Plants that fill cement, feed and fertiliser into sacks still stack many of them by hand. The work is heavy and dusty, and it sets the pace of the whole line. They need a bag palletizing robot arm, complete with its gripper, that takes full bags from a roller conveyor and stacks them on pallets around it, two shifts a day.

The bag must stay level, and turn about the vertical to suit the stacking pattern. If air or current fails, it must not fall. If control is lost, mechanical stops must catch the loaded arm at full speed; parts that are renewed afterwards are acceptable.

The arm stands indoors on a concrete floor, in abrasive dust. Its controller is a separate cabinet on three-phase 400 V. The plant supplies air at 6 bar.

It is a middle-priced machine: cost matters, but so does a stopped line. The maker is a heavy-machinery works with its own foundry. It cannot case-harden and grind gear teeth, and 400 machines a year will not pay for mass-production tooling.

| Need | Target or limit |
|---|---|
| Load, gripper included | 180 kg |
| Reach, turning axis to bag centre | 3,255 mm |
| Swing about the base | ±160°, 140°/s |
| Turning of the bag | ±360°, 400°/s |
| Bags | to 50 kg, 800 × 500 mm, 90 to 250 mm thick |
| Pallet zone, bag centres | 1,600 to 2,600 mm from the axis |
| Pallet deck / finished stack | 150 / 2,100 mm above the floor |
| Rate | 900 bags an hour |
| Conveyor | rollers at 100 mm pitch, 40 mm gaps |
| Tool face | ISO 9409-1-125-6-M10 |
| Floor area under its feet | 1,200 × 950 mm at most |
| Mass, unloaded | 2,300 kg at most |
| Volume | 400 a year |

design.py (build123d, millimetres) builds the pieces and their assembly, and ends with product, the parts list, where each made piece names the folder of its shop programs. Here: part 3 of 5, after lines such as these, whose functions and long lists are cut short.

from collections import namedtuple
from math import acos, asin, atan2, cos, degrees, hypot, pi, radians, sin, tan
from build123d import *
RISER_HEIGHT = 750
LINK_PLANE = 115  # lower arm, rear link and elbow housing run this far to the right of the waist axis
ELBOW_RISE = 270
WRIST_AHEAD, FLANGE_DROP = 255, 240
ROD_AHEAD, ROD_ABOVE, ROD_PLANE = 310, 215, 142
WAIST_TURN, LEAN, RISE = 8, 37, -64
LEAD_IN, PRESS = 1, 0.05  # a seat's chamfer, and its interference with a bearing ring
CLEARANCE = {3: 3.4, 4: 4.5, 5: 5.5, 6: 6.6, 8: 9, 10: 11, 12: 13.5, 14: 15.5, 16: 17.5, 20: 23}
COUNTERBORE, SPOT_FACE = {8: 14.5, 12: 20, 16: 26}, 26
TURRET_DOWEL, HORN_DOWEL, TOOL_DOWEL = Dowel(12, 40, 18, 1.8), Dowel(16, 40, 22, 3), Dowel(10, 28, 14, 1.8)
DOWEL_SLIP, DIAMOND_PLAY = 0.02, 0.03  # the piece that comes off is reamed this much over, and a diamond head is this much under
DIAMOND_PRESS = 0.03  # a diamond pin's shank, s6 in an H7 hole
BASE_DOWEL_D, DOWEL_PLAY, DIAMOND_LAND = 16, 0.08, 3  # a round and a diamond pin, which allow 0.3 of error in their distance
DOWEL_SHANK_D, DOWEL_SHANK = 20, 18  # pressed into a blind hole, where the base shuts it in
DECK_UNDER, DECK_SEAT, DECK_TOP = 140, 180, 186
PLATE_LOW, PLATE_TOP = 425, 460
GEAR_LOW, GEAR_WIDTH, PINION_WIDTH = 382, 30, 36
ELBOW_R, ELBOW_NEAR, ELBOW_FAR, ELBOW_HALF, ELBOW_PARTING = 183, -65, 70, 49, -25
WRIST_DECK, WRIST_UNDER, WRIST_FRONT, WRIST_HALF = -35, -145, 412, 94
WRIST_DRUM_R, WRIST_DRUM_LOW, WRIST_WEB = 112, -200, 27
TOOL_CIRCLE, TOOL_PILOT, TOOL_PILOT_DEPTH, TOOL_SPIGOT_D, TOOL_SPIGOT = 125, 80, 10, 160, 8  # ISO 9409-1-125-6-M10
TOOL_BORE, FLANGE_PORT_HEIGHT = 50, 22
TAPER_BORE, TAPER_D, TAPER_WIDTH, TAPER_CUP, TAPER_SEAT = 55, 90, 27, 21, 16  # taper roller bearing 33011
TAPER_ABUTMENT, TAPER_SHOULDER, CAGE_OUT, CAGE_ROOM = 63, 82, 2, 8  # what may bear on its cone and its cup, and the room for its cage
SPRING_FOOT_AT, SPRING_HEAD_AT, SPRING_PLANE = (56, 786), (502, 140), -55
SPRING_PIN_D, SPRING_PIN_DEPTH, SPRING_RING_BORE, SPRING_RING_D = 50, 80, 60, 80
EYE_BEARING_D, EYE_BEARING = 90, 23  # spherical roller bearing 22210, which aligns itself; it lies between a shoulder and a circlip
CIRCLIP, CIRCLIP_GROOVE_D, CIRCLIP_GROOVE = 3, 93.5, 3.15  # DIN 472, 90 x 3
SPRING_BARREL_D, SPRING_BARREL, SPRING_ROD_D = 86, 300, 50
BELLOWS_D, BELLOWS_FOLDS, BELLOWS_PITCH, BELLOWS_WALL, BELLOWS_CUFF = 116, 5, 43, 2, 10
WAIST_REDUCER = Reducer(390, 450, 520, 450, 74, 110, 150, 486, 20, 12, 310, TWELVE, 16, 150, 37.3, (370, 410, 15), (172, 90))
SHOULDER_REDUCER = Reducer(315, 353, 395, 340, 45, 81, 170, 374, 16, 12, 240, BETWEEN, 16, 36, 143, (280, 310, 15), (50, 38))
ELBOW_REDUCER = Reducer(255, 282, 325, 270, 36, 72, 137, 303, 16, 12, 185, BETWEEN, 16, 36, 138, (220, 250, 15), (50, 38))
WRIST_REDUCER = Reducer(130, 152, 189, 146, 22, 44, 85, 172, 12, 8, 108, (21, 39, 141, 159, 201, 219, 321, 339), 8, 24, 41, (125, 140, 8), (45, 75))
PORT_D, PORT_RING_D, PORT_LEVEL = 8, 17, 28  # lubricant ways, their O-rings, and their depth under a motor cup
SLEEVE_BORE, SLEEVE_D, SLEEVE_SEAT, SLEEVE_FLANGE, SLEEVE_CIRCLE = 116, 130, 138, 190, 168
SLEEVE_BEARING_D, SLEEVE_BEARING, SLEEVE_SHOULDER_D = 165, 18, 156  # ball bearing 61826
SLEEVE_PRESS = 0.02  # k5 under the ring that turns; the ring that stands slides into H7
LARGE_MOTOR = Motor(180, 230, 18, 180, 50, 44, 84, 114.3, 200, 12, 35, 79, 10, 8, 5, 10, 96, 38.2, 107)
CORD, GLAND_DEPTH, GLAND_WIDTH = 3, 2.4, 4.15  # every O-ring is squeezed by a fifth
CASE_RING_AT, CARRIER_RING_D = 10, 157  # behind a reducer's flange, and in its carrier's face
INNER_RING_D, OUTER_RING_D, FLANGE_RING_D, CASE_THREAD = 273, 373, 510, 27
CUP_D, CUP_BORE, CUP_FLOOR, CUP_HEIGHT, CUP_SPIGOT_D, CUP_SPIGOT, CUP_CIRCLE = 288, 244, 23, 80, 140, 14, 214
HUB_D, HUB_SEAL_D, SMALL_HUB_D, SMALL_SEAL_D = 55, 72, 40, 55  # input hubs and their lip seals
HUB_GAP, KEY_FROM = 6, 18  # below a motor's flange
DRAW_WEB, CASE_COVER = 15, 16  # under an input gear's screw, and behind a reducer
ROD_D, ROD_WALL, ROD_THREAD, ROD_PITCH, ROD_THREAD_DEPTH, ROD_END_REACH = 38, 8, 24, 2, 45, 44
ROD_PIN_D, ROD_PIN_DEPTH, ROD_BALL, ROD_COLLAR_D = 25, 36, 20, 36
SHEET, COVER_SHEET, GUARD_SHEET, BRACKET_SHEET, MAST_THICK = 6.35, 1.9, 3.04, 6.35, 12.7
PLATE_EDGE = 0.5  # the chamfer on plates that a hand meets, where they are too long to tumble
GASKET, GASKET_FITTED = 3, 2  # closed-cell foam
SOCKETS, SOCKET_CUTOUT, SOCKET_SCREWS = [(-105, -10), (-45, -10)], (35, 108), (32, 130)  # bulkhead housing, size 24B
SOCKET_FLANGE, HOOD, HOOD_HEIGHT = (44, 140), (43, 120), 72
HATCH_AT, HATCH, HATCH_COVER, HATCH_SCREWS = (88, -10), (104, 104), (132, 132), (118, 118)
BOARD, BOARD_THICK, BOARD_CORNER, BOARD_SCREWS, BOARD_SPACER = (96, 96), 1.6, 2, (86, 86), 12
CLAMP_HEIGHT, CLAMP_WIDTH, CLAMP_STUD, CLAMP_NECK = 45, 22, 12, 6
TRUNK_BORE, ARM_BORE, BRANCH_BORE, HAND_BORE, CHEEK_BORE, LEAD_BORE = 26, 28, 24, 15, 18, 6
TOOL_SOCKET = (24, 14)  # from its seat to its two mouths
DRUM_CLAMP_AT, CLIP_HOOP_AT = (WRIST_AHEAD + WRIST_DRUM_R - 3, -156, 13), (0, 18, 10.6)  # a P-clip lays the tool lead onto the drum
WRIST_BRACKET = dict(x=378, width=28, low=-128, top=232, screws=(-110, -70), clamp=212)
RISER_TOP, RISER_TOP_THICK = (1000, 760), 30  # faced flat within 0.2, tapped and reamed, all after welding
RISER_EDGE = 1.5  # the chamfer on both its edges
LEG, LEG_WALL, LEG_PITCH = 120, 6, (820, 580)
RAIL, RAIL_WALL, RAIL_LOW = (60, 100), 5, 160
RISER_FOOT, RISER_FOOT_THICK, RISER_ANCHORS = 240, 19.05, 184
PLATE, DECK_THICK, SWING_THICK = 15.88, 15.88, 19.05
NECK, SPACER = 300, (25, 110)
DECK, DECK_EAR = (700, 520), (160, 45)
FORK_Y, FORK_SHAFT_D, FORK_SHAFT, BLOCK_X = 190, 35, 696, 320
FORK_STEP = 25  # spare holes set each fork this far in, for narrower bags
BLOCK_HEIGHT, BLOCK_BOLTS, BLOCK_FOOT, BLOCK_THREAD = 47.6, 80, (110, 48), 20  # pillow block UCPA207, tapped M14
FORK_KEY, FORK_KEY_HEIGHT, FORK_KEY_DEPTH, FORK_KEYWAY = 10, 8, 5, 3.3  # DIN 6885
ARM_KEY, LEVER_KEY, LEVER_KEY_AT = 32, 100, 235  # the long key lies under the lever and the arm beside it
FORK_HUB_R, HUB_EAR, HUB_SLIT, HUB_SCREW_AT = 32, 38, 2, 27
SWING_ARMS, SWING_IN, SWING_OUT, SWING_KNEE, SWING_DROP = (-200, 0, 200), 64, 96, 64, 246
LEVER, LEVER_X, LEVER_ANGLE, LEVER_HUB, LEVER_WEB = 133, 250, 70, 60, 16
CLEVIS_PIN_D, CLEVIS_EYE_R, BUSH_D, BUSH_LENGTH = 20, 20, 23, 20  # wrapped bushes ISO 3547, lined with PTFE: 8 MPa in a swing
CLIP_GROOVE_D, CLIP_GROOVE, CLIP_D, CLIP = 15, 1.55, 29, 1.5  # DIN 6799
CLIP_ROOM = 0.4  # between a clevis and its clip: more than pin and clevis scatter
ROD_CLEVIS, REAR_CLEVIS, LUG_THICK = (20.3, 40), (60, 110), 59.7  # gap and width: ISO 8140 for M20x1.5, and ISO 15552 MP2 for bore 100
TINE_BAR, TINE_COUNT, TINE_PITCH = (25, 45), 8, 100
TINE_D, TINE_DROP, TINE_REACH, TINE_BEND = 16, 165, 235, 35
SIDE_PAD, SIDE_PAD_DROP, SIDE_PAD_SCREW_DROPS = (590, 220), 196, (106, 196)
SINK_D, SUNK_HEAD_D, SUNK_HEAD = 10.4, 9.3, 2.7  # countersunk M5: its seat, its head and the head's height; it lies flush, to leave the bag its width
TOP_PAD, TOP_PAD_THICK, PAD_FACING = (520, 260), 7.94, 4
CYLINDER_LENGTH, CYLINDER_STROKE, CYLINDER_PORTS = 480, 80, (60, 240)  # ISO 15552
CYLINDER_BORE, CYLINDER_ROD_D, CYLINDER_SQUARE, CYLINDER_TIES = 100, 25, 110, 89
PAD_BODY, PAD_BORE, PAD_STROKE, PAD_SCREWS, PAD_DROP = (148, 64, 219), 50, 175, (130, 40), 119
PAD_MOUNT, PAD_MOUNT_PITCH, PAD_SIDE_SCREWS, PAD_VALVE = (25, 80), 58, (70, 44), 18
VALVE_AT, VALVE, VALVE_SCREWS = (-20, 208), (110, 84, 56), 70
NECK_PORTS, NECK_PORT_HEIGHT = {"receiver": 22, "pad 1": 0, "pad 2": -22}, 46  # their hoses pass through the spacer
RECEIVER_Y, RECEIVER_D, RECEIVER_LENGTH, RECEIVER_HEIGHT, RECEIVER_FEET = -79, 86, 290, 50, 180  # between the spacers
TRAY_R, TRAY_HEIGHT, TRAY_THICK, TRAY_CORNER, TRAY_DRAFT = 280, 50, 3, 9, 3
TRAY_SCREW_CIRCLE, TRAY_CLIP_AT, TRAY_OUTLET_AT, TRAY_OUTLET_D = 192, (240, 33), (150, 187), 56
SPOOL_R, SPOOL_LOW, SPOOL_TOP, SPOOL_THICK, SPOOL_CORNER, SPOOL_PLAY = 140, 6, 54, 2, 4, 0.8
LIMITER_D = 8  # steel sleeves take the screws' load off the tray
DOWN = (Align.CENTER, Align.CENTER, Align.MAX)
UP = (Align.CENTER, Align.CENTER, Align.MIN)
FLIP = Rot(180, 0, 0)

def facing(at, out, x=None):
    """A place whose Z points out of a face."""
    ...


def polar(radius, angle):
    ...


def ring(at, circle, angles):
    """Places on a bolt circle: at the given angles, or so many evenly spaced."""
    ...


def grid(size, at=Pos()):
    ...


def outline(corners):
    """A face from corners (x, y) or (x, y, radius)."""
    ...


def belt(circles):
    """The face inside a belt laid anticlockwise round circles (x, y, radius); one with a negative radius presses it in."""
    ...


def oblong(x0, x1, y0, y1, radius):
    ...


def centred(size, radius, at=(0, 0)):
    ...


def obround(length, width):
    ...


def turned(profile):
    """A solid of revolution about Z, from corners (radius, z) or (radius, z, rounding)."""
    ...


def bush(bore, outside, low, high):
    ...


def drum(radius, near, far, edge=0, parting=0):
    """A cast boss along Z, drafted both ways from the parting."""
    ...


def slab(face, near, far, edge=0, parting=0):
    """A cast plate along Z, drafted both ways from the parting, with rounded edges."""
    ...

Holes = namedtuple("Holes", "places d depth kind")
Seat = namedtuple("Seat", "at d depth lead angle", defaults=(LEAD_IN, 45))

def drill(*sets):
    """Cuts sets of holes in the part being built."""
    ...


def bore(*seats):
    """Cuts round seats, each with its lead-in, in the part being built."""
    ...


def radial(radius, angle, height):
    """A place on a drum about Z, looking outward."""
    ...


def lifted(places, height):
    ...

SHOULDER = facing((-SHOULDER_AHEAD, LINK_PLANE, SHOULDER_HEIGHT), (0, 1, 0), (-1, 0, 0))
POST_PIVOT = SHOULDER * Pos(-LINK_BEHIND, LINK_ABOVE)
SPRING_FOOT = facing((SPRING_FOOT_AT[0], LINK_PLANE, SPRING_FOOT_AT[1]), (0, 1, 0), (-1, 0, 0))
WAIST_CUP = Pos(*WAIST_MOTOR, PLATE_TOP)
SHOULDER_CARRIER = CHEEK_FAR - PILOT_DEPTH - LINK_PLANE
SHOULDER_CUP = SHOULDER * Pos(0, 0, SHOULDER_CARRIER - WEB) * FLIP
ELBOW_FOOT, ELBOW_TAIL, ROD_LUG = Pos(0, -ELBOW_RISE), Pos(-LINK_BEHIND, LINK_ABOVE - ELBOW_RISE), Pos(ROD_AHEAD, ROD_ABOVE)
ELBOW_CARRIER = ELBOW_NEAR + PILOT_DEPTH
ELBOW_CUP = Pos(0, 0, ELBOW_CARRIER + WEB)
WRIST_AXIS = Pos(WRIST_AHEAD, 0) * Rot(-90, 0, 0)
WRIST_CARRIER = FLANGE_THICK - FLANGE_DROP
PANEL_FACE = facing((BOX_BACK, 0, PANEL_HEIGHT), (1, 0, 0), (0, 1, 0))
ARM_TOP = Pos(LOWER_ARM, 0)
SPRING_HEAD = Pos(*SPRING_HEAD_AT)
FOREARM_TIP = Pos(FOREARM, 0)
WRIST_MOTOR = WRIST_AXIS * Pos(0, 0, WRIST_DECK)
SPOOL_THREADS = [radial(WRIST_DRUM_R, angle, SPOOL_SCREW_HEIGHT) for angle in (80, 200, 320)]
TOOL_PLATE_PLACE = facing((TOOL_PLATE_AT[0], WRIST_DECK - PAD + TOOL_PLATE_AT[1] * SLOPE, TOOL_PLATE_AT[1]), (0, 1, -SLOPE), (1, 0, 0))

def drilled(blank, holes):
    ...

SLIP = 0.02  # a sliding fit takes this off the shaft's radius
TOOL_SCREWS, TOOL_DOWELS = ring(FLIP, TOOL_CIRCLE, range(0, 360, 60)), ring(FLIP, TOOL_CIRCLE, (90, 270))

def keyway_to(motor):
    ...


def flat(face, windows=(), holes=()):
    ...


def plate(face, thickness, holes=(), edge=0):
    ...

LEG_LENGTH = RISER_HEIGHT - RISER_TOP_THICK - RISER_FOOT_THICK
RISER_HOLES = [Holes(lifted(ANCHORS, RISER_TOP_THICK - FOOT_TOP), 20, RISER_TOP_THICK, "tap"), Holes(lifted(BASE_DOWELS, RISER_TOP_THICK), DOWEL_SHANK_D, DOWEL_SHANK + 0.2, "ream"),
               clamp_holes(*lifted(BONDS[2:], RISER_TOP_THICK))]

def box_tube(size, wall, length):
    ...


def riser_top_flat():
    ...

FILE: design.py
def make_riser_top():
    return plate(riser_top_flat(), RISER_TOP_THICK, RISER_HOLES, RISER_EDGE)


def make_riser_leg():
    return box_tube((LEG, LEG), LEG_WALL, LEG_LENGTH)


def make_long_rail():
    return box_tube(RAIL, RAIL_WALL, LEG_PITCH[0] - LEG)


def make_short_rail():
    return box_tube(RAIL, RAIL_WALL, LEG_PITCH[1] - LEG)


def riser_foot_flat():
    return flat(centred((RISER_FOOT, RISER_FOOT), 15), holes=[([Pos(), *grid((RISER_ANCHORS, RISER_ANCHORS))], 22)])  # four anchors, and a vent for the leg


def make_riser_foot():
    return plate(riser_foot_flat(), RISER_FOOT_THICK)


# Gripper
DECK_UPPER = -PLATE - SPACER[1]
DECK_LOWER = DECK_UPPER - DECK_THICK
HALVES = [Rot(0, 0, 0), Rot(0, 0, 180)]
FORK = facing((0, FORK_Y, DECK_LOWER - BLOCK_HEIGHT), (1, 0, 0), (0, 1, 0))  # X outward, Y up, Z along the shaft
LEVER_EYE = Pos(*polar(LEVER, LEVER_ANGLE))
ROD_EYE = Pos(0, 0, LEVER_X) * LEVER_EYE
CYLINDER_EYE = Pos(-CYLINDER_LENGTH, 0) * ROD_EYE
LUG_HEIGHT = ROD_EYE.position.Y - BLOCK_HEIGHT - DECK_THICK
SPACER_PLACE = Pos(0, (NECK - SPACER[0]) / 2)
SPACER_SCREWS = [Pos(x, 0) for x in (-125, -65, 65, 125)]
NECK_SCREWS = [half * SPACER_PLACE * spot for half in HALVES for spot in SPACER_SCREWS]
LUG_FEET = (10, 10 - FORK_STEP)
BLOCK_SCREWS, SPARE_BLOCK_HOLES = ([half * Pos(x, y + side * BLOCK_BOLTS / 2) for half in HALVES for x in (-BLOCK_X, BLOCK_X) for side in (-1, 1)] for y in (FORK_Y, FORK_Y - FORK_STEP))
LUG_SCREWS, SPARE_LUG_HOLES = ([half * Pos(LEVER_X, FORK_Y + CYLINDER_EYE.position.X + y) for half in HALVES for y in feet] for feet in (LUG_FEET, [LUG_FEET[1] - FORK_STEP]))
PAD_MOUNT_PLACE = Pos(0, (PAD_BODY[1] + PAD_MOUNT[0]) / 2)
PAD_MOUNT_SCREWS = [Pos(k * PAD_MOUNT_PITCH, 0) for k in (-1, 0, 1)]
PAD_CYLINDER_SCREWS = grid(PAD_SIDE_SCREWS, facing((0, PAD_MOUNT[0] / 2, -PAD_MOUNT[1] / 2), (0, 1, 0), (1, 0, 0)))
VALVE_PLACE = Pos(*VALVE_AT) * Rot(0, 0, 180)
VALVE_HOLES = [Pos(side * 45, VALVE_SCREWS / 2) for side in (-1, 1)]
VALVE_FEET = [VALVE_PLACE * spot for spot in VALVE_HOLES]
RECEIVER_THREADS = [Pos(side * RECEIVER_FEET / 2, 0) * FLIP for side in (-1, 1)]
RECEIVER_SCREWS = [Pos(0, RECEIVER_Y) * spot for spot in RECEIVER_THREADS]
TRAY_CLIP = Pos(*polar(*TRAY_CLIP_AT)) * Rot(0, 0, TRAY_CLIP_AT[1] - 84)
TRAY_SCREWS = ring(Pos(), TRAY_SCREW_CIRCLE, 4)
HAND_PLATE_HOLES = [Holes(TOOL_SCREWS, CLEARANCE[10], PLATE, "drill"), Holes(TOOL_DOWELS, TOOL_DOWEL.d + DOWEL_SLIP, PLATE, "ream"),
                    Holes(lifted(NECK_SCREWS, PLATE), CLEARANCE[10], PLATE, "drill"), Holes(lifted(TRAY_SCREWS, PLATE), 6, PLATE, "tap")]
SPACER_HOLES = [Holes(lifted(SPACER_SCREWS, SPACER[1]) + [spot * FLIP for spot in SPACER_SCREWS], 10, 26, "tap"),
                Holes([facing((VALVE_AT[0] - x, SPACER[0] / 2, NECK_PORT_HEIGHT), (0, 1, 0)) for x in NECK_PORTS.values()], 14, SPACER[0], "drill")]
PAD_MOUNT_HOLES = [Holes(PAD_MOUNT_SCREWS, 8, 20, "tap"), Holes(PAD_CYLINDER_SCREWS, CLEARANCE[8], PAD_MOUNT[0], "drill")]

DECK_HOLES = [Holes(lifted(NECK_SCREWS + LUG_SCREWS + SPARE_LUG_HOLES, DECK_THICK), CLEARANCE[10], DECK_THICK, "drill"),
              Holes(lifted(BLOCK_SCREWS + SPARE_BLOCK_HOLES, DECK_THICK), CLEARANCE[14], DECK_THICK, "drill"), Holes(lifted(VALVE_FEET, DECK_THICK), 6, DECK_THICK, "tap"),
              Holes(lifted([PAD_MOUNT_PLACE * spot for spot in PAD_MOUNT_SCREWS] + [spot * FLIP for spot in RECEIVER_SCREWS], DECK_THICK), CLEARANCE[8], DECK_THICK, "drill")]


def hand_plate_flat():
    return flat(centred((NECK, NECK), 4), holes=[([Pos()], TOOL_BORE)])


def make_hand_plate():
    return plate(hand_plate_flat(), PLATE, HAND_PLATE_HOLES)


def make_hand_spacer():
    with BuildPart() as part:
        Box(NECK, *SPACER, align=UP)
        drill(*SPACER_HOLES)
    return part.part


def make_pad_mount():
    with BuildPart() as part:
        Box(PAD_BODY[0], *PAD_MOUNT, align=DOWN)
        drill(*PAD_MOUNT_HOLES)
    return part.part


def hand_deck_flat():
    (x, y), (ear, out) = (side / 2 for side in DECK), DECK_EAR
    end = [(x - ear - out, -y, 30), (x - ear, -y - out, 12), (x, -y - out, 12), (x, y + out, 12), (x - ear, y + out, 12), (x - ear - out, y, 30)]
    slot = centred((BUSH_LENGTH + 8, 126 + FORK_STEP), 6, (LEVER_X, FORK_Y + 7 - FORK_STEP / 2))
    return flat(outline([(side * u, side * v, radius) for side in (1, -1) for u, v, radius in end]),
                [*(half * slot for half in HALVES), centred((PAD_BODY[0] + PAD_VALVE + 2, PAD_BODY[1] + 2), 4, (-PAD_VALVE / 2, 0))])


def make_hand_deck():
    return plate(hand_deck_flat(), DECK_THICK, DECK_HOLES, PLATE_EDGE)


TRAY_SLOPE = tan(radians(TRAY_DRAFT))


def tray_wall(inset, top=TRAY_HEIGHT):
    """The tray's section from its axis to its rim, so far inside its outer face."""
    return [(0, inset), (TRAY_R - inset + inset * TRAY_SLOPE, inset, TRAY_CORNER - inset), (TRAY_R - inset + top * TRAY_SLOPE, top)]


TRAY_OPENINGS = [Holes([Pos(*at, TRAY_THICK)], d, TRAY_THICK, "drill") for at, d in (((0, 0), TOOL_SPIGOT_D + 3), (TRAY_OUTLET_AT, TRAY_OUTLET_D))]
TRAY_HOLES = [Holes(lifted([*TRAY_SCREWS, TRAY_CLIP], TRAY_THICK), LIMITER_D + 0.2, TRAY_THICK, "drill"), Holes(lifted(NECK_SCREWS, TRAY_THICK), 22, TRAY_THICK, "drill")]


def make_cable_tray():
    with BuildPart() as part:
        add(turned(tray_wall(0) + tray_wall(TRAY_THICK)[::-1]))
        drill(*TRAY_OPENINGS, *TRAY_HOLES)
    return part.part


def spool_wall(outset, lip=SPOOL_R, top=SPOOL_TOP):
    """The spool's section from its top to its lip, so far outside its inner face."""
    radius = WRIST_DRUM_R + SPOOL_PLAY + outset
    return [(radius + (SPOOL_TOP - top) * TRAY_SLOPE, top), (radius + (SPOOL_TOP - SPOOL_LOW - outset) * TRAY_SLOPE, SPOOL_LOW + outset, SPOOL_CORNER - outset),
            (lip, SPOOL_LOW + outset)]


SPOOL_SCREWS = lifted(SPOOL_THREADS, SPOOL_PLAY + SPOOL_THICK + 0.7)
# The large holes open the zero holes and the flange's grease plug
SPOOL_HOLES = [Holes(SPOOL_SCREWS, CLEARANCE[4], SPOOL_THICK + 1, "drill"),
               Holes([radial(WRIST_DRUM_R + 6, 0, z) for z in (FLANGE_PORT_HEIGHT, SPOOL_TOP - 2)], 16, 7, "drill")]


def make_lead_spool():
    return drilled(turned(spool_wall(0) + spool_wall(SPOOL_THICK)[::-1]), SPOOL_HOLES)


ARM_KEYS, LEVER_KEYS = ([facing((FORK_SHAFT_D / 2 - FORK_KEY_DEPTH, 0, z), (1, 0, 0), (0, 0, 1)) for z in spots] for spots in (SWING_ARMS[:2], [LEVER_KEY_AT]))
KEYSEATS = [*((place, ARM_KEY) for place in ARM_KEYS), *((place, LEVER_KEY) for place in LEVER_KEYS)]


def make_fork_key(length):
    return plate(obround(length, FORK_KEY), FORK_KEY_HEIGHT)


def make_fork_shaft():
    with BuildPart() as part:
        Cylinder(FORK_SHAFT_D / 2, FORK_SHAFT)
        add([place * make_fork_key(length) for place, length in KEYSEATS], mode=Mode.SUBTRACT)
    return part.part


HUB_OUTLINE = [(0, 0, FORK_HUB_R), (4 - HUB_EAR, FORK_HUB_R - 10, 4), (4 - HUB_EAR, 4 - FORK_HUB_R, 4)]
HUB_SCREW = facing((-HUB_SCREW_AT, -FORK_HUB_R, 0), (0, -1, 0))


def hub_seat(top, length):
    return Seat(Pos(0, 0, top), FORK_SHAFT_D + 0.02, length)


def hub_holes(screws):
    return [Holes(screws, CLEARANCE[8], FORK_HUB_R, "point"), Holes(lifted(screws, -FORK_HUB_R), 8, FORK_HUB_R - 2, "tap")]


def cut_hub(seat):
    """Cuts a clamping hub's bore, keyway and slit in the part being built."""
    bore(seat)
    with Locations(seat.at):
        Box(FORK_SHAFT_D / 2 + FORK_KEYWAY, FORK_KEY, seat.depth, align=(Align.MIN, Align.CENTER, Align.MAX), mode=Mode.SUBTRACT)
        Box(HUB_EAR, HUB_SLIT, seat.depth, align=(Align.MAX, Align.CENTER, Align.MAX), mode=Mode.SUBTRACT)


BAR_SCREW_DROPS = (SWING_DROP - 11, SWING_DROP - TINE_BAR[1] + 11)
SWING_SEAT = hub_seat(SWING_THICK, SWING_THICK)
SWING_ARM_HOLES = [*hub_holes([Pos(0, 0, SWING_THICK / 2) * HUB_SCREW]), Holes([facing((SWING_OUT, -drop, SWING_THICK / 2), (1, 0, 0)) for drop in BAR_SCREW_DROPS], 8, 20, "tap"),
                   Holes([facing((SWING_IN, -drop, SWING_THICK / 2), (-1, 0, 0)) for drop in SIDE_PAD_SCREW_DROPS], 5, 15, "tap")]


def swing_arm_flat():
    return belt([*HUB_OUTLINE, (-8, -FORK_HUB_R - 24, -24), (SWING_IN - 24, -SWING_KNEE - 20, -24), (SWING_IN + 4, 4 - SWING_DROP, 4),
                 (SWING_OUT - 4, 4 - SWING_DROP, 4), (SWING_OUT - 30, -SWING_KNEE, 30)])


def make_swing_arm():
    with BuildPart() as part:
        extrude(swing_arm_flat(), SWING_THICK)
        cut_hub(SWING_SEAT)
        drill(*SWING_ARM_HOLES)
    return part.part


LEVER_SCREWS = [Pos(0, 0, side * LEVER_HUB / 4) * HUB_SCREW for side in (-1, 1)]
LEVER_SEAT = hub_seat(LEVER_HUB / 2, LEVER_HUB)
LEVER_HOLES = [Holes(LEVER_SCREWS, COUNTERBORE[8], 2, "flat"), *hub_holes(LEVER_SCREWS), Holes(lifted([LEVER_EYE], BUSH_LENGTH / 2), BUSH_D, BUSH_LENGTH, "ream")]


def fork_lever_skin(stock=0):
    with BuildPart() as part:
        add(slab(belt(HUB_OUTLINE), -LEVER_HUB / 2 - stock, LEVER_HUB / 2 + stock))
        add(slab(belt([(0, 0, FORK_HUB_R - 3), (*polar(LEVER, LEVER_ANGLE), CLEVIS_EYE_R - 3)]), -LEVER_WEB / 2, LEVER_WEB / 2, 3))
        add(LEVER_EYE * drum(CLEVIS_EYE_R, -BUSH_LENGTH / 2 - stock, BUSH_LENGTH / 2 + stock))
    return part.part


def make_fork_lever():
    with BuildPart() as part:
        add(fork_lever_skin())
        cut_hub(LEVER_SEAT)
        drill(*LEVER_HOLES)
    return part.part


CYLINDER_LUG_HOLES = [Holes([Pos(0, 0, LUG_THICK)], BUSH_D, LUG_THICK, "ream"), Holes([facing((x, -LUG_HEIGHT, LUG_THICK / 2), (0, -1, 0)) for x in LUG_FEET], 10, 26, "tap")]


def cylinder_lug_outline():
    return belt([(0, 0, CLEVIS_EYE_R), (-28, 12 - LUG_HEIGHT, 4), (-30, 2 - LUG_HEIGHT, 2), (19, 2 - LUG_HEIGHT, 2)])


def make_cylinder_lug():
    return plate(cylinder_lug_outline(), LUG_THICK, CYLINDER_LUG_HOLES)


TINE_BAR_LENGTH = (TINE_COUNT - 1) * TINE_PITCH + 40
TINE_BAR_PLACE = Pos(SWING_OUT + TINE_BAR[0] / 2, TINE_BAR[1] / 2 - SWING_DROP)
TINE_SPOTS = [(k - (TINE_COUNT - 1) / 2) * TINE_PITCH for k in range(TINE_COUNT)]
TINE_SEATS = [facing((0, TINE_BAR[1] / 2, z), (0, 1, 0), (1, 0, 0)) for z in TINE_SPOTS]
TINE_SCREWS = [facing((TINE_BAR[0] / 2, 0, z), (1, 0, 0)) for z in TINE_SPOTS]  # across each tine, so that it can't turn
BAR_SCREWS = [facing((TINE_BAR[0] / 2, SWING_DROP - TINE_BAR[1] / 2 - drop, z), (1, 0, 0)) for z in SWING_ARMS for drop in BAR_SCREW_DROPS]
TINE_BAR_HOLES = [Holes(TINE_SCREWS, CLEARANCE[8], TINE_D / 2, "drill"), Holes(BAR_SCREWS, CLEARANCE[8], TINE_BAR[0], "drill"),
                  Holes(TINE_SEATS, TINE_D + 0.03, TINE_BAR[1], "ream")]


def make_tine_bar():
    with BuildPart() as part:
        Box(*TINE_BAR, TINE_BAR_LENGTH)
        drill(*TINE_BAR_HOLES)
    return part.part


TINE_HOLE = Holes([facing((TINE_D / 2, 0, -TINE_BAR[1] / 2), (1, 0, 0))], 8, TINE_D, "tap")


def make_tine():
    with BuildPart() as part:
        with BuildLine(Plane.XZ):
            FilletPolyline((0, 0), (0, -TINE_DROP), (-TINE_REACH, -TINE_DROP), radius=TINE_BEND)
        with BuildSketch():
            Circle(TINE_D / 2)
        sweep()
        drill(TINE_HOLE)
    return part.part


SIDE_PAD_PLACE = facing((SWING_IN, -SIDE_PAD_DROP, 0), (-1, 0, 0), (0, 0, 1))
SIDE_PAD_HOLES = [Pos(x, SIDE_PAD_DROP - drop) for x in SWING_ARMS for drop in SIDE_PAD_SCREW_DROPS]


def side_pad_flat():
    return flat(centred(SIDE_PAD, 20), holes=[(SIDE_PAD_HOLES, CLEARANCE[5])])


def make_side_pad():
    with BuildPart() as part:
        add(plate(side_pad_flat(), GUARD_SHEET, edge=PLATE_EDGE))
        add([place * turned([(0, 0), (0, -SINK_D / 2), (SINK_D / 2, 0)]) for place in lifted(SIDE_PAD_HOLES, GUARD_SHEET)], mode=Mode.SUBTRACT)
    return part.part


def top_pad_flat(hole=CLEARANCE[6]):
    return flat(centred(TOP_PAD, 50), [centred((110, 160), 30, (x, 0)) for x in (-160, 160)], [(grid(PAD_SCREWS), hole)])


def make_top_pad():
    return plate(top_pad_flat(), TOP_PAD_THICK)


def pad_facing_flat():
    return top_pad_flat(14)


def make_pad_facing():
    return plate(pad_facing_flat(), PAD_FACING)


# Bought: servo motors
def motor_face(motor, notched):
    with BuildSketch() as sketch:
        Rectangle(motor.square, motor.square)
        Circle(motor.corner / 2, mode=Mode.INTERSECT)
        with PolarLocations(motor.circle / 2 + (motor.screw / 2 if notched else 0), 4, 45):
            Circle(1.6 * motor.screw if notched else CLEARANCE[motor.screw] / 2, mode=Mode.SUBTRACT)
    return sketch.face()


def motor_sockets(motor):
    """The mouths of the power and the encoder socket."""
    if motor is LARGE_MOTOR:
        return [facing((motor.square / 2 + 28, 28, z), (0, 1, 0)) for z in (92, 146)]
    return [facing((motor.square / 2 + 17, y, 74), (0, 0, 1)) for y in (20, -20)]


def motor_bearing_places(motor):
    return [Pos(0, 0, 2), Pos(0, 0, motor.stator - motor.shaft / 2)]


def make_stator(motor):
    half, width = motor.square / 2, motor.shaft / 2
    with BuildPart() as part:
        extrude(motor_face(motor, False), motor.flange)
        extrude(motor_face(motor, True), motor.stator)
        add(bush(0, motor.pilot - 0.04, -3, 0))
        if motor is LARGE_MOTOR:
            extrude(Plane.YZ.offset(half) * oblong(-28, 16, 68, 162, 8), 52)
        else:
            extrude(Plane.YZ.offset(half) * oblong(-38, 38, 22, 62, 5), 32)
        add([place * bush(0, d, -12, 0) for place, d in zip(motor_sockets(motor), (40 if motor is LARGE_MOTOR else 20, 20))])
        add(turned([(0, -3), (width + 4, -3), (width + 4, 2), (motor.shaft + 3, 2), (motor.shaft + 3, width + 4), (motor.rotor / 2 + 1, width + 4),
                    (motor.rotor / 2 + 1, motor.stator - width - 2), (motor.shaft + 3, motor.stator - width - 2), (motor.shaft + 3, motor.stator), (0, motor.stator)]), mode=Mode.SUBTRACT)
    return part.part


def make_motor_bearing(motor):
    return bush(motor.shaft + 5.06, 2 * motor.shaft + 6, 0, motor.shaft / 2)


def make_brake(motor):
    with BuildPart() as part:
        extrude(Pos(0, 0, motor.stator) * motor_face(motor, True), motor.brake)
        chamfer(part.edges().filter_by(GeomType.LINE).filter_by(Plane.XY), 2)
        Cylinder(motor.shaft / 2 - 4, motor.stator + motor.brake, align=UP, mode=Mode.SUBTRACT)
    return part.part


def make_encoder(motor):
    low, radius = motor.stator + motor.brake, motor.cap_d / 2
    with BuildPart() as part:
        add(turned([(radius - 12, low), (radius, low), (radius - 2, low + motor.cap, 5), (0, low + motor.cap), (0, low + 12), (radius - 12, low + 12)]))
        extrude(Pos(0, 0, low + 18) * centred((12, 2 * motor.cap_d), 1), motor.cap, mode=Mode.SUBTRACT)
    return part.part


def shaft_end(motor):
    return Pos(0, 0, -motor.shaft_length) * FLIP


def key_place(motor):
    return facing((motor.shaft / 2 - motor.key_depth, 0, -(motor.shaft_length + KEY_FROM - 5) / 2), (1, 0, 0), (0, 0, 1))


def make_key(motor):
    return plate(obround(motor.shaft_length - KEY_FROM - 5, motor.key), motor.key_height)


def make_rotor(motor):
    r, end = motor.shaft / 2, motor.stator + motor.brake
    with BuildPart() as part:
        add(turned([(0, -motor.shaft_length), (r - 1, -motor.shaft_length), (r - 0.01, 1 - motor.shaft_length), (r - 0.01, -HUB_GAP), (r + 2.5, -HUB_GAP), (r + 2.5, r + 16),
                    (motor.rotor / 2, r + 16), (motor.rotor / 2, motor.stator - r - 14), (r + 2.5, motor.stator - r - 14), (r + 2.5, motor.stator - 1), (r - 5, motor.stator - 1),
                    (r - 5, end + 6), (motor.cap_d / 2 - 14, end + 6), (motor.cap_d / 2 - 14, end + 9), (0, end + 9)]))
        add(key_place(motor) * make_key(motor), mode=Mode.SUBTRACT)
        drill(Holes([shaft_end(motor)], motor.end_screw, 22, "tap"))
    return part.part


# Bought: reducers. Discs, cranks and pins lie between the two main bearings
def race(reducer):
    """A main bearing's inner and outer radius, its width, and where the two stand."""
    section = round(reducer.pilot / 20)
    return reducer.pilot / 2 - 2 * section, reducer.pilot / 2 - section, section, (reducer.seal[2] + 17, reducer.length - 12 - section)


def make_main_bearing(reducer):
    inner, outer, width, _ = race(reducer)
    return bush(2 * inner + 0.06, 2 * outer, 0, width)


def face_groove(middle_d):
    return bush(middle_d - GLAND_WIDTH, middle_d + GLAND_WIDTH, 0, GLAND_DEPTH)


def make_case(reducer):
    r, (inner, outer, width, (front, rear)) = reducer, race(reducer)
    land, end = min(r.flange_to + 24, r.length - 12), r.length - 6
    with BuildPart() as part:
        add(turned([(outer, 9 + r.seal[2]), (r.seal[1] / 2, 9 + r.seal[2]), (r.seal[1] / 2, 9), (r.body / 2, 9),
                    (r.body / 2, r.flange_from), (r.flange / 2, r.flange_from), (r.flange / 2, r.flange_to), (r.pilot / 2 - 0.04, r.flange_to),
                    (r.pilot / 2 - 0.04, land), (r.pilot / 2 - 3, land + 3), (r.pilot / 2 - 3, end), (outer, end), (outer, rear),
                    (inner + 2, rear), (inner + 2, front + width), (outer, front + width)]))
        if r in (SHOULDER_REDUCER, ELBOW_REDUCER):  # the case turns, and its cover steadies the input gear's tip
            add(turned([(outer, end), (r.pilot / 2 - 3, end), (r.pilot / 2 - 3, r.length + 6), (r.bore, r.length + 6), (r.bore, r.length + CASE_COVER),
                        (r.bore / 2, r.length + CASE_COVER), (r.bore / 2, r.length + 2), (outer, r.length + 2)]))
            drill(Holes(ring(Pos(0, 0, r.length + 6), r.pilot / 2, 6), r.bore, 4, "drill"))
        groove = r.flange_to + CASE_RING_AT
        add(bush(r.pilot - 2 * GLAND_DEPTH, r.pilot + 2, groove - GLAND_WIDTH / 2, groove + GLAND_WIDTH / 2), mode=Mode.SUBTRACT)
        places = ring(Pos(0, 0, r.flange_to), r.case_circle, r.case_count)
        if r is WAIST_REDUCER:
            add(Pos(0, 0, r.flange_to - GLAND_DEPTH) * face_groove(FLANGE_RING_D), mode=Mode.SUBTRACT)
            drill(Holes(places, r.case_screw, CASE_THREAD, "tap"))
        else:
            drill(Holes(places, CLEARANCE[r.case_screw], r.flange_to - r.flange_from, "drill"))
    return part.part


def port_mouth(reducer):
    return Pos(*polar(*reducer.port))


def make_carrier(reducer):
    r, (inner, outer, width, (front, rear)) = reducer, race(reducer)
    with BuildPart() as part:
        add(turned([(0, 0), (r.carrier / 2 - 0.6, 0), (r.carrier / 2 - 0.04, 0.6), (r.carrier / 2 - 0.04, 8), (r.seal[0] / 2, 8), (r.seal[0] / 2, front - 0.05), (inner, front - 0.05),
                    (inner, rear + width + 0.05), (inner + 4, rear + width + 0.05), (inner + 4, r.length), (0, r.length)]))
        # The lubricant's way opens between seal and front bearing, so that a change flushes the whole reducer
        drill(Holes([port_mouth(r) * FLIP], PORT_D, front, "drill"), Holes([radial(r.seal[0] / 2, r.port[1], front - 4)], 6, r.seal[0] / 2 - r.port[0], "drill"))
        if r is WRIST_REDUCER:
            add(port_mouth(r) * bush(PORT_RING_D + CORD - 2 * GLAND_WIDTH, PORT_RING_D + CORD, 0, GLAND_DEPTH), mode=Mode.SUBTRACT)
        else:
            add(face_groove(CARRIER_RING_D), mode=Mode.SUBTRACT)
        if r is WAIST_REDUCER:
            add([face_groove(INNER_RING_D), face_groove(OUTER_RING_D)], mode=Mode.SUBTRACT)
            places = ring(Pos(0, 0, r.length), r.out_circle, r.out_angles)
            drill(Holes([FLIP], r.bore, r.length, "drill"), Holes(places, CLEARANCE[16], r.length, "drill"), Holes(places, COUNTERBORE[16], 20, "flat"))
        else:
            drill(Holes(ring(FLIP, r.out_circle, r.out_angles), r.out_screw, 2 * r.out_screw + 2, "tap"))
            if r is WRIST_REDUCER:
                drill(Holes([Pos(0, 0, r.length)], r.bore, r.length - 18, "drill"))
            else:
                drill(Holes([FLIP], r.bore, r.length, "drill"), Holes([FLIP], HUB_D + 3, 24, "drill"))
    return part.part


def make_input_gear(motor, reach):
    """Keyed on the motor's shaft and drawn against its end; it reaches so far below the motor's flange."""
    hub, shank, low = (HUB_D, 36, -86) if motor is LARGE_MOTOR else (SMALL_HUB_D, 24, -62)
    with BuildPart() as part:
        add(turned([(0, -reach), (shank / 2 - 0.05, -reach), (shank / 2 - 0.05, low), (hub / 2, low), (hub / 2, -HUB_GAP - 1), (hub / 2 - 1, -HUB_GAP), (0, -HUB_GAP)]))
        bore(Seat(Pos(0, 0, -HUB_GAP), motor.shaft, motor.shaft_length - HUB_GAP))
        drill(Holes([Pos()], CLEARANCE[motor.end_screw], reach, "drill"), Holes([Pos(0, 0, -motor.shaft_length - DRAW_WEB)], 1.8 * motor.end_screw, reach, "flat"))
        Box(keyway_to(motor), motor.key, motor.shaft_length, align=(Align.MIN, Align.CENTER, Align.MAX), mode=Mode.SUBTRACT)
    return part.part


SLEEVE_SCREWS = ring(Pos(0, 0, GEAR_LOW - DECK_SEAT), SLEEVE_CIRCLE, 6)


def make_input_sleeve():
    face, neck, top = GEAR_LOW - DECK_SEAT, PLATE_LOW - DECK_SEAT, GEAR_LOW - DECK_SEAT - 14
    journal = (SLEEVE_D + SLEEVE_PRESS) / 2
    return drilled(turned([(SLEEVE_BORE / 2, 70), (WAIST_REDUCER.bore / 2 - 0.05, 70), (WAIST_REDUCER.bore / 2 - 0.05, top), (SLEEVE_FLANGE / 2, top), (SLEEVE_FLANGE / 2, face),
                           (SLEEVE_SEAT / 2 - SLIP, face), (SLEEVE_SEAT / 2 - SLIP, neck), (journal, neck), (journal, neck + SLEEVE_BEARING, 1),
                           (SLEEVE_BORE / 2, neck + SLEEVE_BEARING)]), [Holes(SLEEVE_SCREWS, 8, face - top, "tap")])


# Bought: bearings and seals
def make_taper_cup():
    return turned([(37, 0), (TAPER_D / 2, 0, 1.5), (TAPER_D / 2, TAPER_CUP), (41.5, TAPER_CUP)])


def make_taper_cone():
    return turned([(TAPER_BORE / 2, 0, 1), (33, 0), (33, -CAGE_OUT), (36, -CAGE_OUT), (36.96, 0), (41.46, TAPER_CUP), (36, TAPER_WIDTH), (TAPER_BORE / 2, TAPER_WIDTH, 1.5)])


def make_ring(bore, outside, width):
    return turned([(bore / 2, 0, 1), (outside / 2, 0, 1), (outside / 2, width, 1), (bore / 2, width, 1)])


def make_sleeve_race(seat_d, play):
    middle, third = (SLEEVE_D + SLEEVE_BEARING_D) / 4 + play, SLEEVE_BEARING / 3 - play
    return turned([(seat_d / 2, 0, 1), (middle, 0), (middle, third), (middle + 3, third), (middle + 3, SLEEVE_BEARING - third), (middle, SLEEVE_BEARING - third),
                   (middle, SLEEVE_BEARING), (seat_d / 2, SLEEVE_BEARING, 1)])


def make_eye_race(outer):
    with BuildPart() as part:
        add(Pos(0, 0, -EYE_BEARING / 2) * make_ring(SPRING_PIN_D, EYE_BEARING_D, EYE_BEARING))
        Sphere(40.05 if outer else 40, mode=Mode.SUBTRACT if outer else Mode.INTERSECT)
    return part.part


def make_circlip():
    radius = CIRCLIP_GROOVE_D / 2
    lugs = ring(Pos(), 2 * radius - 8, (-20, 20))
    return plate(flat(Face(Wire.make_circle(radius)), [oblong(0, 2 * radius, -10, 10, 1)], [([Pos()], 2 * radius - 16), (lugs, 3.5)]), CIRCLIP)


def make_lip_seal(bore, outside, width):
    r, wall = bore / 2, 1.8
    return turned([(r, 2), (r + wall, 2), (r + wall + 1, width - wall), (outside / 2 - wall, width - wall), (outside / 2 - wall, 0), (outside / 2, 0, 1), (outside / 2, width), (r, width)])


def make_o_ring(middle_d):
    with BuildPart() as part:
        Torus(middle_d / 2, CORD / 2)
    return part.part


def make_rod_end():
    with BuildPart() as part:
        Cylinder(32, ROD_BALL - 3)
        with Locations(facing((24, 0, 0), (1, 0, 0))):
            Cylinder(ROD_THREAD / 2, 70, align=UP)
        Sphere(17.8, mode=Mode.SUBTRACT)
    return part.part


def make_rod_ball():
    with BuildPart() as part:
        Sphere(17.75)
        add(Pos(0, 0, -ROD_BALL / 2) * make_ring(ROD_PIN_D, 60, ROD_BALL), mode=Mode.INTERSECT)
    return part.part


# Bought: gas spring. Z runs from each eye's end face toward the other eye
CUFF_D, CUFFS = SPRING_BARREL_D + 1 + 2 * BELLOWS_WALL, (3, 3 + BELLOWS_CUFF + BELLOWS_FOLDS * BELLOWS_PITCH)
CHARGE_VALVE = radial(SPRING_BARREL_D / 2 - 6, 180, 13)


def make_spring_barrel():
    r, rod = SPRING_BARREL_D / 2, SPRING_ROD_D / 2 + 0.05
    return drilled(turned([(0, -30), (12, -30), (12, 0), (24, 0), (24, 4), (r - 6, 4), (r - 6, 22), (r, 24), (r, SPRING_BARREL, 3), (rod, SPRING_BARREL),
                           (rod, SPRING_BARREL - 50), (r - 9, SPRING_BARREL - 50), (r - 9, 36), (0, 36)]), [Holes([CHARGE_VALVE], 8, 8, "tap")])


def make_spring_rod():
    r, piston = SPRING_ROD_D / 2, SPRING_BARREL_D / 2 - 9.05
    return turned([(0, -30), (12, -30), (12, 0), (24, 0), (24, 3), (r, 3), (r, 262), (piston, 262), (piston, 290), (0, 290)])


def make_bellows():
    root, wall, (low, high) = CUFF_D / 2 - BELLOWS_WALL, BELLOWS_WALL, CUFFS
    folds = [(BELLOWS_D / 2 - wall if k % 2 else root, low + BELLOWS_CUFF + k * BELLOWS_PITCH / 2) for k in range(2 * BELLOWS_FOLDS + 1)] + [(root, high + BELLOWS_CUFF)]
    return turned([(SPRING_ROD_D / 2, low), (root + wall, low), *((r + wall, z) for r, z in folds), *folds[::-1], (SPRING_ROD_D / 2, low + BELLOWS_CUFF)])


def make_bellows_band():
    with BuildPart() as part:
        add(bush(CUFF_D, CUFF_D + 1.6, 1, BELLOWS_CUFF - 1))
        extrude(Pos(0, 0, 1) * oblong(-CUFF_D / 2 - 6, -CUFF_D / 2 - 0.2, -9, 9, 2), BELLOWS_CUFF - 2)
    return part.part


def make_charge_valve():
    with BuildPart() as part:
        add(bush(0, 8, -8, 11))
        extrude(hexagon(8), 6)
    return part.part


# Bought: gripper units
def clevis(size, start, end, gap_from, gap_to):
    with BuildPart() as part:
        extrude(oblong(start, end, -CLEVIS_EYE_R, CLEVIS_EYE_R, 8), size[1] / 2, both=True)
        extrude(oblong(gap_from, gap_to, -30, 30, 1), size[0] / 2, both=True, mode=Mode.SUBTRACT)
        Cylinder(CLEVIS_PIN_D / 2, size[1], mode=Mode.SUBTRACT)
    return part.part


ALONG_X = facing((0, 0, 0), (1, 0, 0), (0, 1, 0))
PISTON_FROM, PISTON_TO = 88, 132
SENSOR_SOCKET = facing((112, 22, -62), (-1, 0, 0))


def make_cylinder_barrel():
    r, half, gland = CYLINDER_BORE / 2, CYLINDER_SQUARE / 2, CYLINDER_ROD_D / 2 + 0.05
    with BuildPart() as part:
        add(clevis(REAR_CLEVIS, -CLEVIS_EYE_R, 40, -25, 26))
        for x, length in ((26, 54), (220, 39)):
            extrude(Plane.YZ.offset(x) * centred((CYLINDER_SQUARE, CYLINDER_SQUARE), 8), length)
        add(ALONG_X * turned([(0, 50), (r + 3, 50), (r + 3, 230), (27.5, 230), (27.5, 297), (0, 297)]))
        with Locations(*grid((CYLINDER_TIES, CYLINDER_TIES), ALONG_X * Pos(0, 0, 50))):
            Cylinder(5, 180, align=UP)
        with Locations(*[(x, 0, -half) for x in CYLINDER_PORTS]):  # pilot check valves
            Box(24, 18, 18, align=DOWN)
        with Locations((CYLINDER_PORTS[1], 0, half)):  # the lock
            Cylinder(20, 20, align=UP)
        extrude(Pos(0, 0, -68) * oblong(112, 210, 16, 28, 2), 24)  # the position transmitter
        add(ALONG_X * turned([(0, PISTON_FROM), (r, PISTON_FROM), (r, PISTON_TO + CYLINDER_STROKE), (gland, PISTON_TO + CYLINDER_STROKE), (gland, 297), (0, 297)]), mode=Mode.SUBTRACT)
    return part.part


def make_cylinder_rod():
    r, back, front, end = CYLINDER_BORE / 2 - 0.05, PISTON_FROM + CYLINDER_STROKE, PISTON_TO + CYLINDER_STROKE, CYLINDER_LENGTH - 75
    with BuildPart() as part:
        add(ALONG_X * turned([(0, back), (r, back), (r, front), (CYLINDER_ROD_D / 2, front), (CYLINDER_ROD_D / 2, end), (0, end)]))
        add(Pos(CYLINDER_LENGTH, 0) * clevis(ROD_CLEVIS, -80, 25, -40, 28))
    return part.part


def clip_place(size):
    return Pos(0, 0, -size[1] / 2 - CLIP_ROOM - CLIP) * Rot(0, 0, -90)


def make_clevis_pin(size):
    r, half, root = CLEVIS_PIN_D / 2 - SLIP, size[1] / 2, CLIP_GROOVE_D / 2
    groove = -half - CLIP_ROOM
    return turned([(0, -half - 6), (r - 0.5, -half - 6), (r, -half - 4.5), (r, groove - CLIP_GROOVE), (root, groove - CLIP_GROOVE), (root, groove), (r, groove), (r, half),
                   (14, half), (14, half + 4), (0, half + 4)])


def make_e_clip():
    return plate(flat(obround(CLIP_D + 0.1, CLIP_D), [oblong(0, CLIP_D, -6.3, 6.3, 0.5)], [([Pos()], CLIP_GROOVE_D)]), CLIP)


BLOCK_THREADS = [facing((side * BLOCK_BOLTS / 2, BLOCK_HEIGHT, 0), (0, 1, 0)) for side in (-1, 1)]


def make_pillow_block():
    half = BLOCK_FOOT[0] / 2
    with BuildPart() as part:
        extrude(oblong(-half, half, BLOCK_HEIGHT - 13, BLOCK_HEIGHT, 2), BLOCK_FOOT[1] / 2, both=True)
        extrude(belt([(0, 0, 47), (half - 5, BLOCK_HEIGHT - 10, 4), (5 - half, BLOCK_HEIGHT - 10, 4)]), 16, both=True)
        add(turned([(0, -25), (31, -25), (31, -10), (36.05, -10), (36.05, 10), (31, 10), (31, 25), (0, 25)]), mode=Mode.SUBTRACT)
        drill(Holes(BLOCK_THREADS, 14, BLOCK_THREAD, "tap"))
    return part.part


INSERT_SCREW = facing((0, -FORK_SHAFT_D / 2 - 8, 20.5), (0, -1, 0))


def make_block_insert():
    return drilled(turned([(FORK_SHAFT_D / 2, -17.5), (24, -17.5), (24, -9.9), (36, -9.9), (36, 9.9), (24, 9.9), (24, 25.4), (FORK_SHAFT_D / 2, 25.4)]), [Holes([INSERT_SCREW], 8, 10, "tap")])


RECEIVER_PORT = facing((-RECEIVER_LENGTH / 2 - 12, 16, RECEIVER_HEIGHT), (0, 1, 0))


def make_receiver():
    def shell(wall):
        r, half = RECEIVER_D / 2 - wall, RECEIVER_LENGTH / 2 - wall
        return Pos(0, 0, RECEIVER_HEIGHT) * ALONG_X * turned([(0, -half), (r, -half, 28 - wall), (r, half, 28 - wall), (0, half)])

    with BuildPart() as part:
        add(shell(0))
        add(Pos(-RECEIVER_LENGTH / 2, 0, RECEIVER_HEIGHT) * ALONG_X * bush(0, 18, -21, 1))
        add(RECEIVER_PORT * bush(0, 15, -16, 0))
        add(shell(1.5), mode=Mode.SUBTRACT)
        add([place * bush(0, 18, -20, 0) for place in RECEIVER_THREADS])
        drill(Holes(RECEIVER_THREADS, 8, 17, "tap"))
    return part.part


PAD_PORTS = [facing((-(PAD_BODY[0] + PAD_VALVE) / 2, 12, z), (0, 1, 0), (1, 0, 0)) for z in (44, 80)]
PAD_GUIDES = [Pos(x, 0, -PAD_DROP) for x in (-55, 55)]
PAD_THREADS = lifted([PAD_MOUNT_PLACE * spot for spot in PAD_CYLINDER_SCREWS], -PAD_MOUNT[0])
PAD_PISTON = PAD_BODY[2] - PAD_DROP - 10


def make_pad_cylinder():
    low = PAD_PISTON - 15 - PAD_STROKE
    with BuildPart() as part:
        extrude(Pos(0, 0, -PAD_DROP) * centred(PAD_BODY, 4), PAD_BODY[2])
        with Locations(*PAD_PORTS):  # pilot check valves
            Box(PAD_VALVE, PAD_VALVE, 24, align=DOWN)
        add(turned([(0, -PAD_DROP), (10.05, -PAD_DROP), (10.05, low), (PAD_BORE / 2, low), (PAD_BORE / 2, PAD_PISTON), (0, PAD_PISTON)]), mode=Mode.SUBTRACT)
        drill(Holes([guide * FLIP for guide in PAD_GUIDES], 25.1, PAD_BODY[2], "drill"), Holes(PAD_THREADS, 8, 18, "tap"))
    return part.part


PAD_FACE = Pos(0, 0, -PAD_DROP - 16) * FLIP


def make_pad_slide():
    low, r = -PAD_DROP - 4, PAD_BORE / 2 - 0.05
    with BuildPart() as part:
        extrude(Pos(0, 0, low) * centred(PAD_BODY, 4), -12)
        add(turned([(0, low), (10, low), (10, PAD_PISTON - 15), (r, PAD_PISTON - 15), (r, PAD_PISTON), (0, PAD_PISTON)]))
        with Locations(*lifted(PAD_GUIDES, -4)):
            Cylinder(12.5, PAD_BODY[2] + 16, align=UP)
        drill(Holes(grid(PAD_SCREWS, PAD_FACE), 6, 12, "tap"))
    return part.part


VALVE_PORTS = {"signal": Pos(-20, 8, VALVE[2] + 12), "supply": facing((-VALVE[0] / 2 - 12, -14, 42), (-1, 0, 0)),
               **{f"fork {fork} {port}": facing((way * (VALVE[0] / 2 + 12), y, z), (way, 0, 0)) for fork, way in ((1, -1), (2, 1))
                  for port, y, z in (("outer", -14, 16), ("inner", 14, 16), ("sensor", 14, 42))},
               **{port: facing((x, 38, NECK_PORT_HEIGHT), (0, 1, 0)) for port, x in NECK_PORTS.items()}}

def make_valve_block():
    with BuildPart() as part:
        extrude(centred(VALVE, 3), 10)
        extrude(oblong(-VALVE[0] / 2, VALVE[0] / 2, -VALVE[1] / 2, 26, 3), VALVE[2])
        with Locations(*VALVE_PORTS.values()):
            Cylinder(6.5, 14, align=DOWN)
        drill(Holes(lifted(VALVE_HOLES, 10), CLEARANCE[6], 10, "drill"))
    return part.part


# Bought: fittings
def hexagon(radius):
    return outline([polar(radius, a) for a in range(0, 360, 60)])


HOOP = Pos(0, 0, CLAMP_HEIGHT) * ALONG_X  # the harness runs along a clamp's X


def make_clamp(bore):
    """A hoop on an M8 stud, lined up with the harness and then locked by a nut."""
    with BuildPart() as part:
        extrude(Pos(0, 0, CLAMP_NECK) * hexagon(7.5), CLAMP_HEIGHT - CLAMP_NECK - bore / 2 - 1)
        add(bush(0, 8, -CLAMP_STUD, CLAMP_NECK))
        add(HOOP * Pos(0, 0, -CLAMP_WIDTH / 2) * make_ring(bore, bore + 10, CLAMP_WIDTH))
    return part.part


CLIP_HOOP = Pos(CLIP_HOOP_AT) * ALONG_X


def make_lead_clip():
    with BuildPart() as part:
        extrude(flat(oblong(-10, 10, -8, CLIP_HOOP_AT[1], 1), holes=[([Pos()], CLEARANCE[6])]), 2)
        add(CLIP_HOOP * Pos(0, 0, -CLAMP_WIDTH / 2) * make_ring(HAND_BORE, HAND_BORE + 6, CLAMP_WIDTH))
    return part.part


def make_cap(cup):
    r, plug = cup.d / 2 - cup.wall, cup.d / 6
    return turned([(0, 0), (r - 2, 0), (r - 2, -plug), (r, -plug, 1), (r, 0), (cup.d / 2, 0), (cup.d / 2, cup.cap, 1), (0, cup.cap)])


def make_socket():
    with BuildPart() as part:
        extrude(flat(centred(SOCKET_FLANGE, 4), holes=[(grid(SOCKET_SCREWS), CLEARANCE[4])]), 5)
        extrude(centred(HOOD, 5), 28)
        extrude(centred([side - 2 for side in SOCKET_CUTOUT], 2), -18)
    return part.part


def make_hood():
    width, end = HOOD[0] / 2, HOOD[1] / 2
    with BuildPart() as part:
        extrude(centred(HOOD, 5), HOOD_HEIGHT)
        fillet(part.edges().group_by(Axis.Z)[-1], 4)
        with PolarLocations(0, 2):
            add(Pos(0, end - 22, 8) * ALONG_X * bush(0, 6, -width - 5, width + 5))
    return part.part


def make_hood_gland():
    with BuildPart() as part:
        add(turned([(0, 0), (16, 0), (16, 36, 7), (0, 36)]))
        for low, height in ((0, 7), (13, 14)):
            extrude(Pos(0, 0, low) * Rot(0, 0, 30) * hexagon(20), height)
    return part.part


def make_hood_latch():
    """A stirrup on the hood's two studs, which hooks under the socket's rim."""
    width, end = HOOD[0] / 2, HOOD[1] / 2
    with BuildPart() as part:
        extrude(Plane.YZ * belt([(end - 26, 10, 7), (end - 20, -12, 7), (end + 12, 20, 7)]), width + 2.5, both=True)
        Box(2 * width + 1, 2 * end + 16, 100, mode=Mode.SUBTRACT)
        add(Pos(0, end - 22, 8) * ALONG_X * bush(0, 6, -width - 5, width + 5), mode=Mode.SUBTRACT)
    return part.part


def make_air_union():
    return turned([(4, -SHEET - 20), (8, -SHEET - 20), (8, 0), (11, 0), (11, 6), (8, 6), (8, 22), (4, 22)])


def make_tool_socket():
    with BuildPart() as part:
        add(turned([(0, -TOOL_SOCKET[0]), (6, -TOOL_SOCKET[0]), (6, -16), (8, -16), (8, 0), (6, 0), (6, TOOL_SOCKET[1]), (0, TOOL_SOCKET[1])]))
        extrude(hexagon(11.5), 5)
    return part.part


def make_breather():
    with BuildPart() as part:
        add(turned([(3, -12), (8, -12), (8, 20), (11, 20), (11, 32, 4), (0, 32), (0, 26), (3, 26)]))
        extrude(flat(hexagon(12.7), holes=[([Pos()], 6)]), 8)
        drill(Holes([radial(8, 0, 17)], 3, 16, "drill"))
    return part.part


def make_grease_nipple():
    with BuildPart() as part:
        add(turned([(0, -5.5), (3, -5.5), (3, 3), (2.2, 5), (3.25, 7.5, 2), (2, 10), (0, 10)]))
        extrude(hexagon(4), 3)
    return part.part


def make_locating_pin(relieved):
    """Its shank is pressed in. Relieved to two lands, its head locates along Y only."""
    shank, head, land = (DOWEL_SHANK_D + PRESS) / 2, (BASE_DOWEL_D - DOWEL_PLAY) / 2, DIAMOND_LAND / 2
    with BuildPart() as part:
        add(turned([(0, 0), (head, 0), (head, 6), (head - 3, 18), (0, 18)]))
        if relieved:
            extrude(outline([(5, 0), (land, head), (-land, head), (-5, 0), (-land, -head), (land, -head)]), 18, mode=Mode.INTERSECT)
        add(turned([(0, -DOWEL_SHANK), (shank - 0.5, -DOWEL_SHANK), (shank, 2 - DOWEL_SHANK), (shank, 0), (0, 0)]))
    return part.part


def make_dowel(dowel):
    return bush(0, dowel.d, 0, dowel.length)


def make_diamond_dowel(dowel):
    """Its round half is pressed in. Its head bears on two lands, across the line to its round mate, which lies along X."""
    d, length, pressed, land = dowel
    shank, head = (d + DIAMOND_PRESS) / 2, (d - DIAMOND_PLAY) / 2
    with BuildPart() as part:
        add(turned([(0, pressed), (head, pressed), (head, length - 3), (head - 1, length), (0, length)]))
        extrude(outline([(side * x, side * y) for side in (1, -1) for x, y in ((d / 3, 0), (land / 2, d / 2), (-land / 2, d / 2))]), length, mode=Mode.INTERSECT)
        add(turned([(0, 0), (shank - 0.5, 0), (shank, 2), (shank, pressed), (0, pressed)]))
    return part.part


def make_screw(d, length, head=None):
    across, high = head or ({3: 5.5, 4: 7, 6: 10, 8: 13, 10: 16}.get(d, 1.5 * d), d)
    with BuildPart() as part:
        Cylinder(d / 2, length, align=DOWN)
        Cylinder(across / 2, high, align=UP)
        extrude(Pos(0, 0, high) * outline([polar(0.47 * d, a) for a in range(0, 360, 60)]), -high / 2, mode=Mode.SUBTRACT)
    return part.part


def make_sunk_screw(d, length):
    """A countersunk screw; its length counts the head."""
    with BuildPart() as part:
        add(turned([(0, -length), (d / 2, -length), (d / 2, -SUNK_HEAD), (SUNK_HEAD_D / 2, (SUNK_HEAD_D - SINK_D) / 2), (SUNK_HEAD_D / 2, 0), (0, 0)]))
        extrude(hexagon(0.45 * d), -0.3 * d, mode=Mode.SUBTRACT)
    return part.part


def make_thin_nut(d):
    return plate(flat(outline([polar({6: 10, 8: 13}.get(d, 1.5 * d) / 2 / cos(radians(30)), a) for a in range(0, 360, 60)]), holes=[([Pos()], d)]), d / 2)


# Where the links stand
ON_TURRET = Pos(0, 0, RISER_HEIGHT)
ON_BASE = ON_TURRET * Rot(0, 0, -WAIST_TURN)
ON_ARM = ON_TURRET * SHOULDER * Rot(0, 0, 90 - LEAN)
ON_LINK = ON_TURRET * POST_PIVOT * Rot(0, 0, 90 - LEAN)
ON_ELBOW = ON_ARM * ARM_TOP * Rot(0, 0, LEAN - 90) * Pos(0, ELBOW_RISE)
ON_FOREARM = ON_ELBOW * Pos(0, 0, -LINK_PLANE) * Rot(0, 0, RISE)
ON_WRIST = ON_FOREARM * FOREARM_TIP * Rot(0, 0, -RISE)
ON_ROD = ON_ELBOW * ROD_LUG * Pos(0, 0, ROD_PLANE - LINK_PLANE) * Rot(0, 0, RISE)
ON_HAND = Pos((ON_WRIST * Pos(WRIST_AHEAD, -FLANGE_DROP)).position)
ON_PANEL = ON_BASE * PANEL_FACE * Pos(0, 0, GASKET_FITTED)
ON_HATCH = ON_PANEL * Pos(*HATCH_AT, SHEET + GASKET_FITTED)
ON_BOARD = ON_HATCH * Pos(0, 0, -BOARD_SPACER) * Rot(0, 180, 0)
ON_VALVE = ON_HAND * Pos(0, 0, DECK_UPPER) * VALVE_PLACE
ON_RECEIVER = ON_HAND * Pos(0, RECEIVER_Y, DECK_UPPER)
ON_TOOL_PLATE = ON_WRIST * TOOL_PLATE_PLACE
ON_PAD = ON_HAND * Pos(0, 0, DECK_LOWER)
ON_ELBOW_BRACKET = ON_ELBOW * Pos(0, 0, ELBOW_FAR)
ON_WRIST_BRACKET = ON_WRIST * Pos(WRIST_BRACKET["x"], 0, -WRIST_HALF - MAST_THICK)
FORKS = [ON_HAND * half * FORK for half in HALVES]

# The four plain pivots: place, the body with the lug, the body with the fork
PIVOTS = [(ON_ARM * ARM_TOP, "elbow", "lower arm"), (ON_LINK, "turret", "rear link"), (ON_LINK * ARM_TOP, "elbow", "rear link"), (ON_WRIST, "forearm", "wrist")]
# The three large motors: their cup's seat, the body that carries them, their rotor
CUPS = [(ON_TURRET * WAIST_CUP, "turret", "waist rotor"), (ON_TURRET * SHOULDER_CUP, "turret", "shoulder rotor"), (ON_ELBOW * ELBOW_CUP, "elbow", "elbow rotor")]
MOTORS = [(cup * Pos(0, 0, CUP_FLOOR), body, rotor) for cup, body, rotor in CUPS]
ON_WRIST_MOTOR = ON_WRIST * WRIST_MOTOR

SPRING_PINS = [place * Pos(0, 0, SPRING_PLANE - LINK_PLANE) for place in (ON_TURRET * SPRING_FOOT, ON_LINK * SPRING_HEAD)]
SPRING_WAY = (SPRING_PINS[1].position - SPRING_PINS[0].position).normalized()
EYES = [(facing(SPRING_PINS[0].position, (0, 1, 0), SPRING_WAY), "spring rod", "turret"), (facing(SPRING_PINS[1].position, (0, 1, 0), -SPRING_WAY), "spring barrel", "rear link")]
ROD_ENDS = [(ON_ROD * FLIP, "rod", "elbow"), (ON_ROD * FOREARM_TIP * Rot(0, 180, 0), "rod", "wrist")]

ON_WAIST_CASE = ON_TURRET * Pos(0, 0, DECK_SEAT)
ON_SHOULDER_CASE = ON_ARM * Pos(0, 0, SHOULDER_CARRIER)
ON_ELBOW_CASE = ON_FOREARM * Pos(0, 0, LINK_PLANE + ELBOW_CARRIER) * FLIP
ON_WRIST_CASE = ON_WRIST * WRIST_AXIS * Pos(0, 0, WRIST_CARRIER)

fitted = {}  # each copy's name: its body and its place
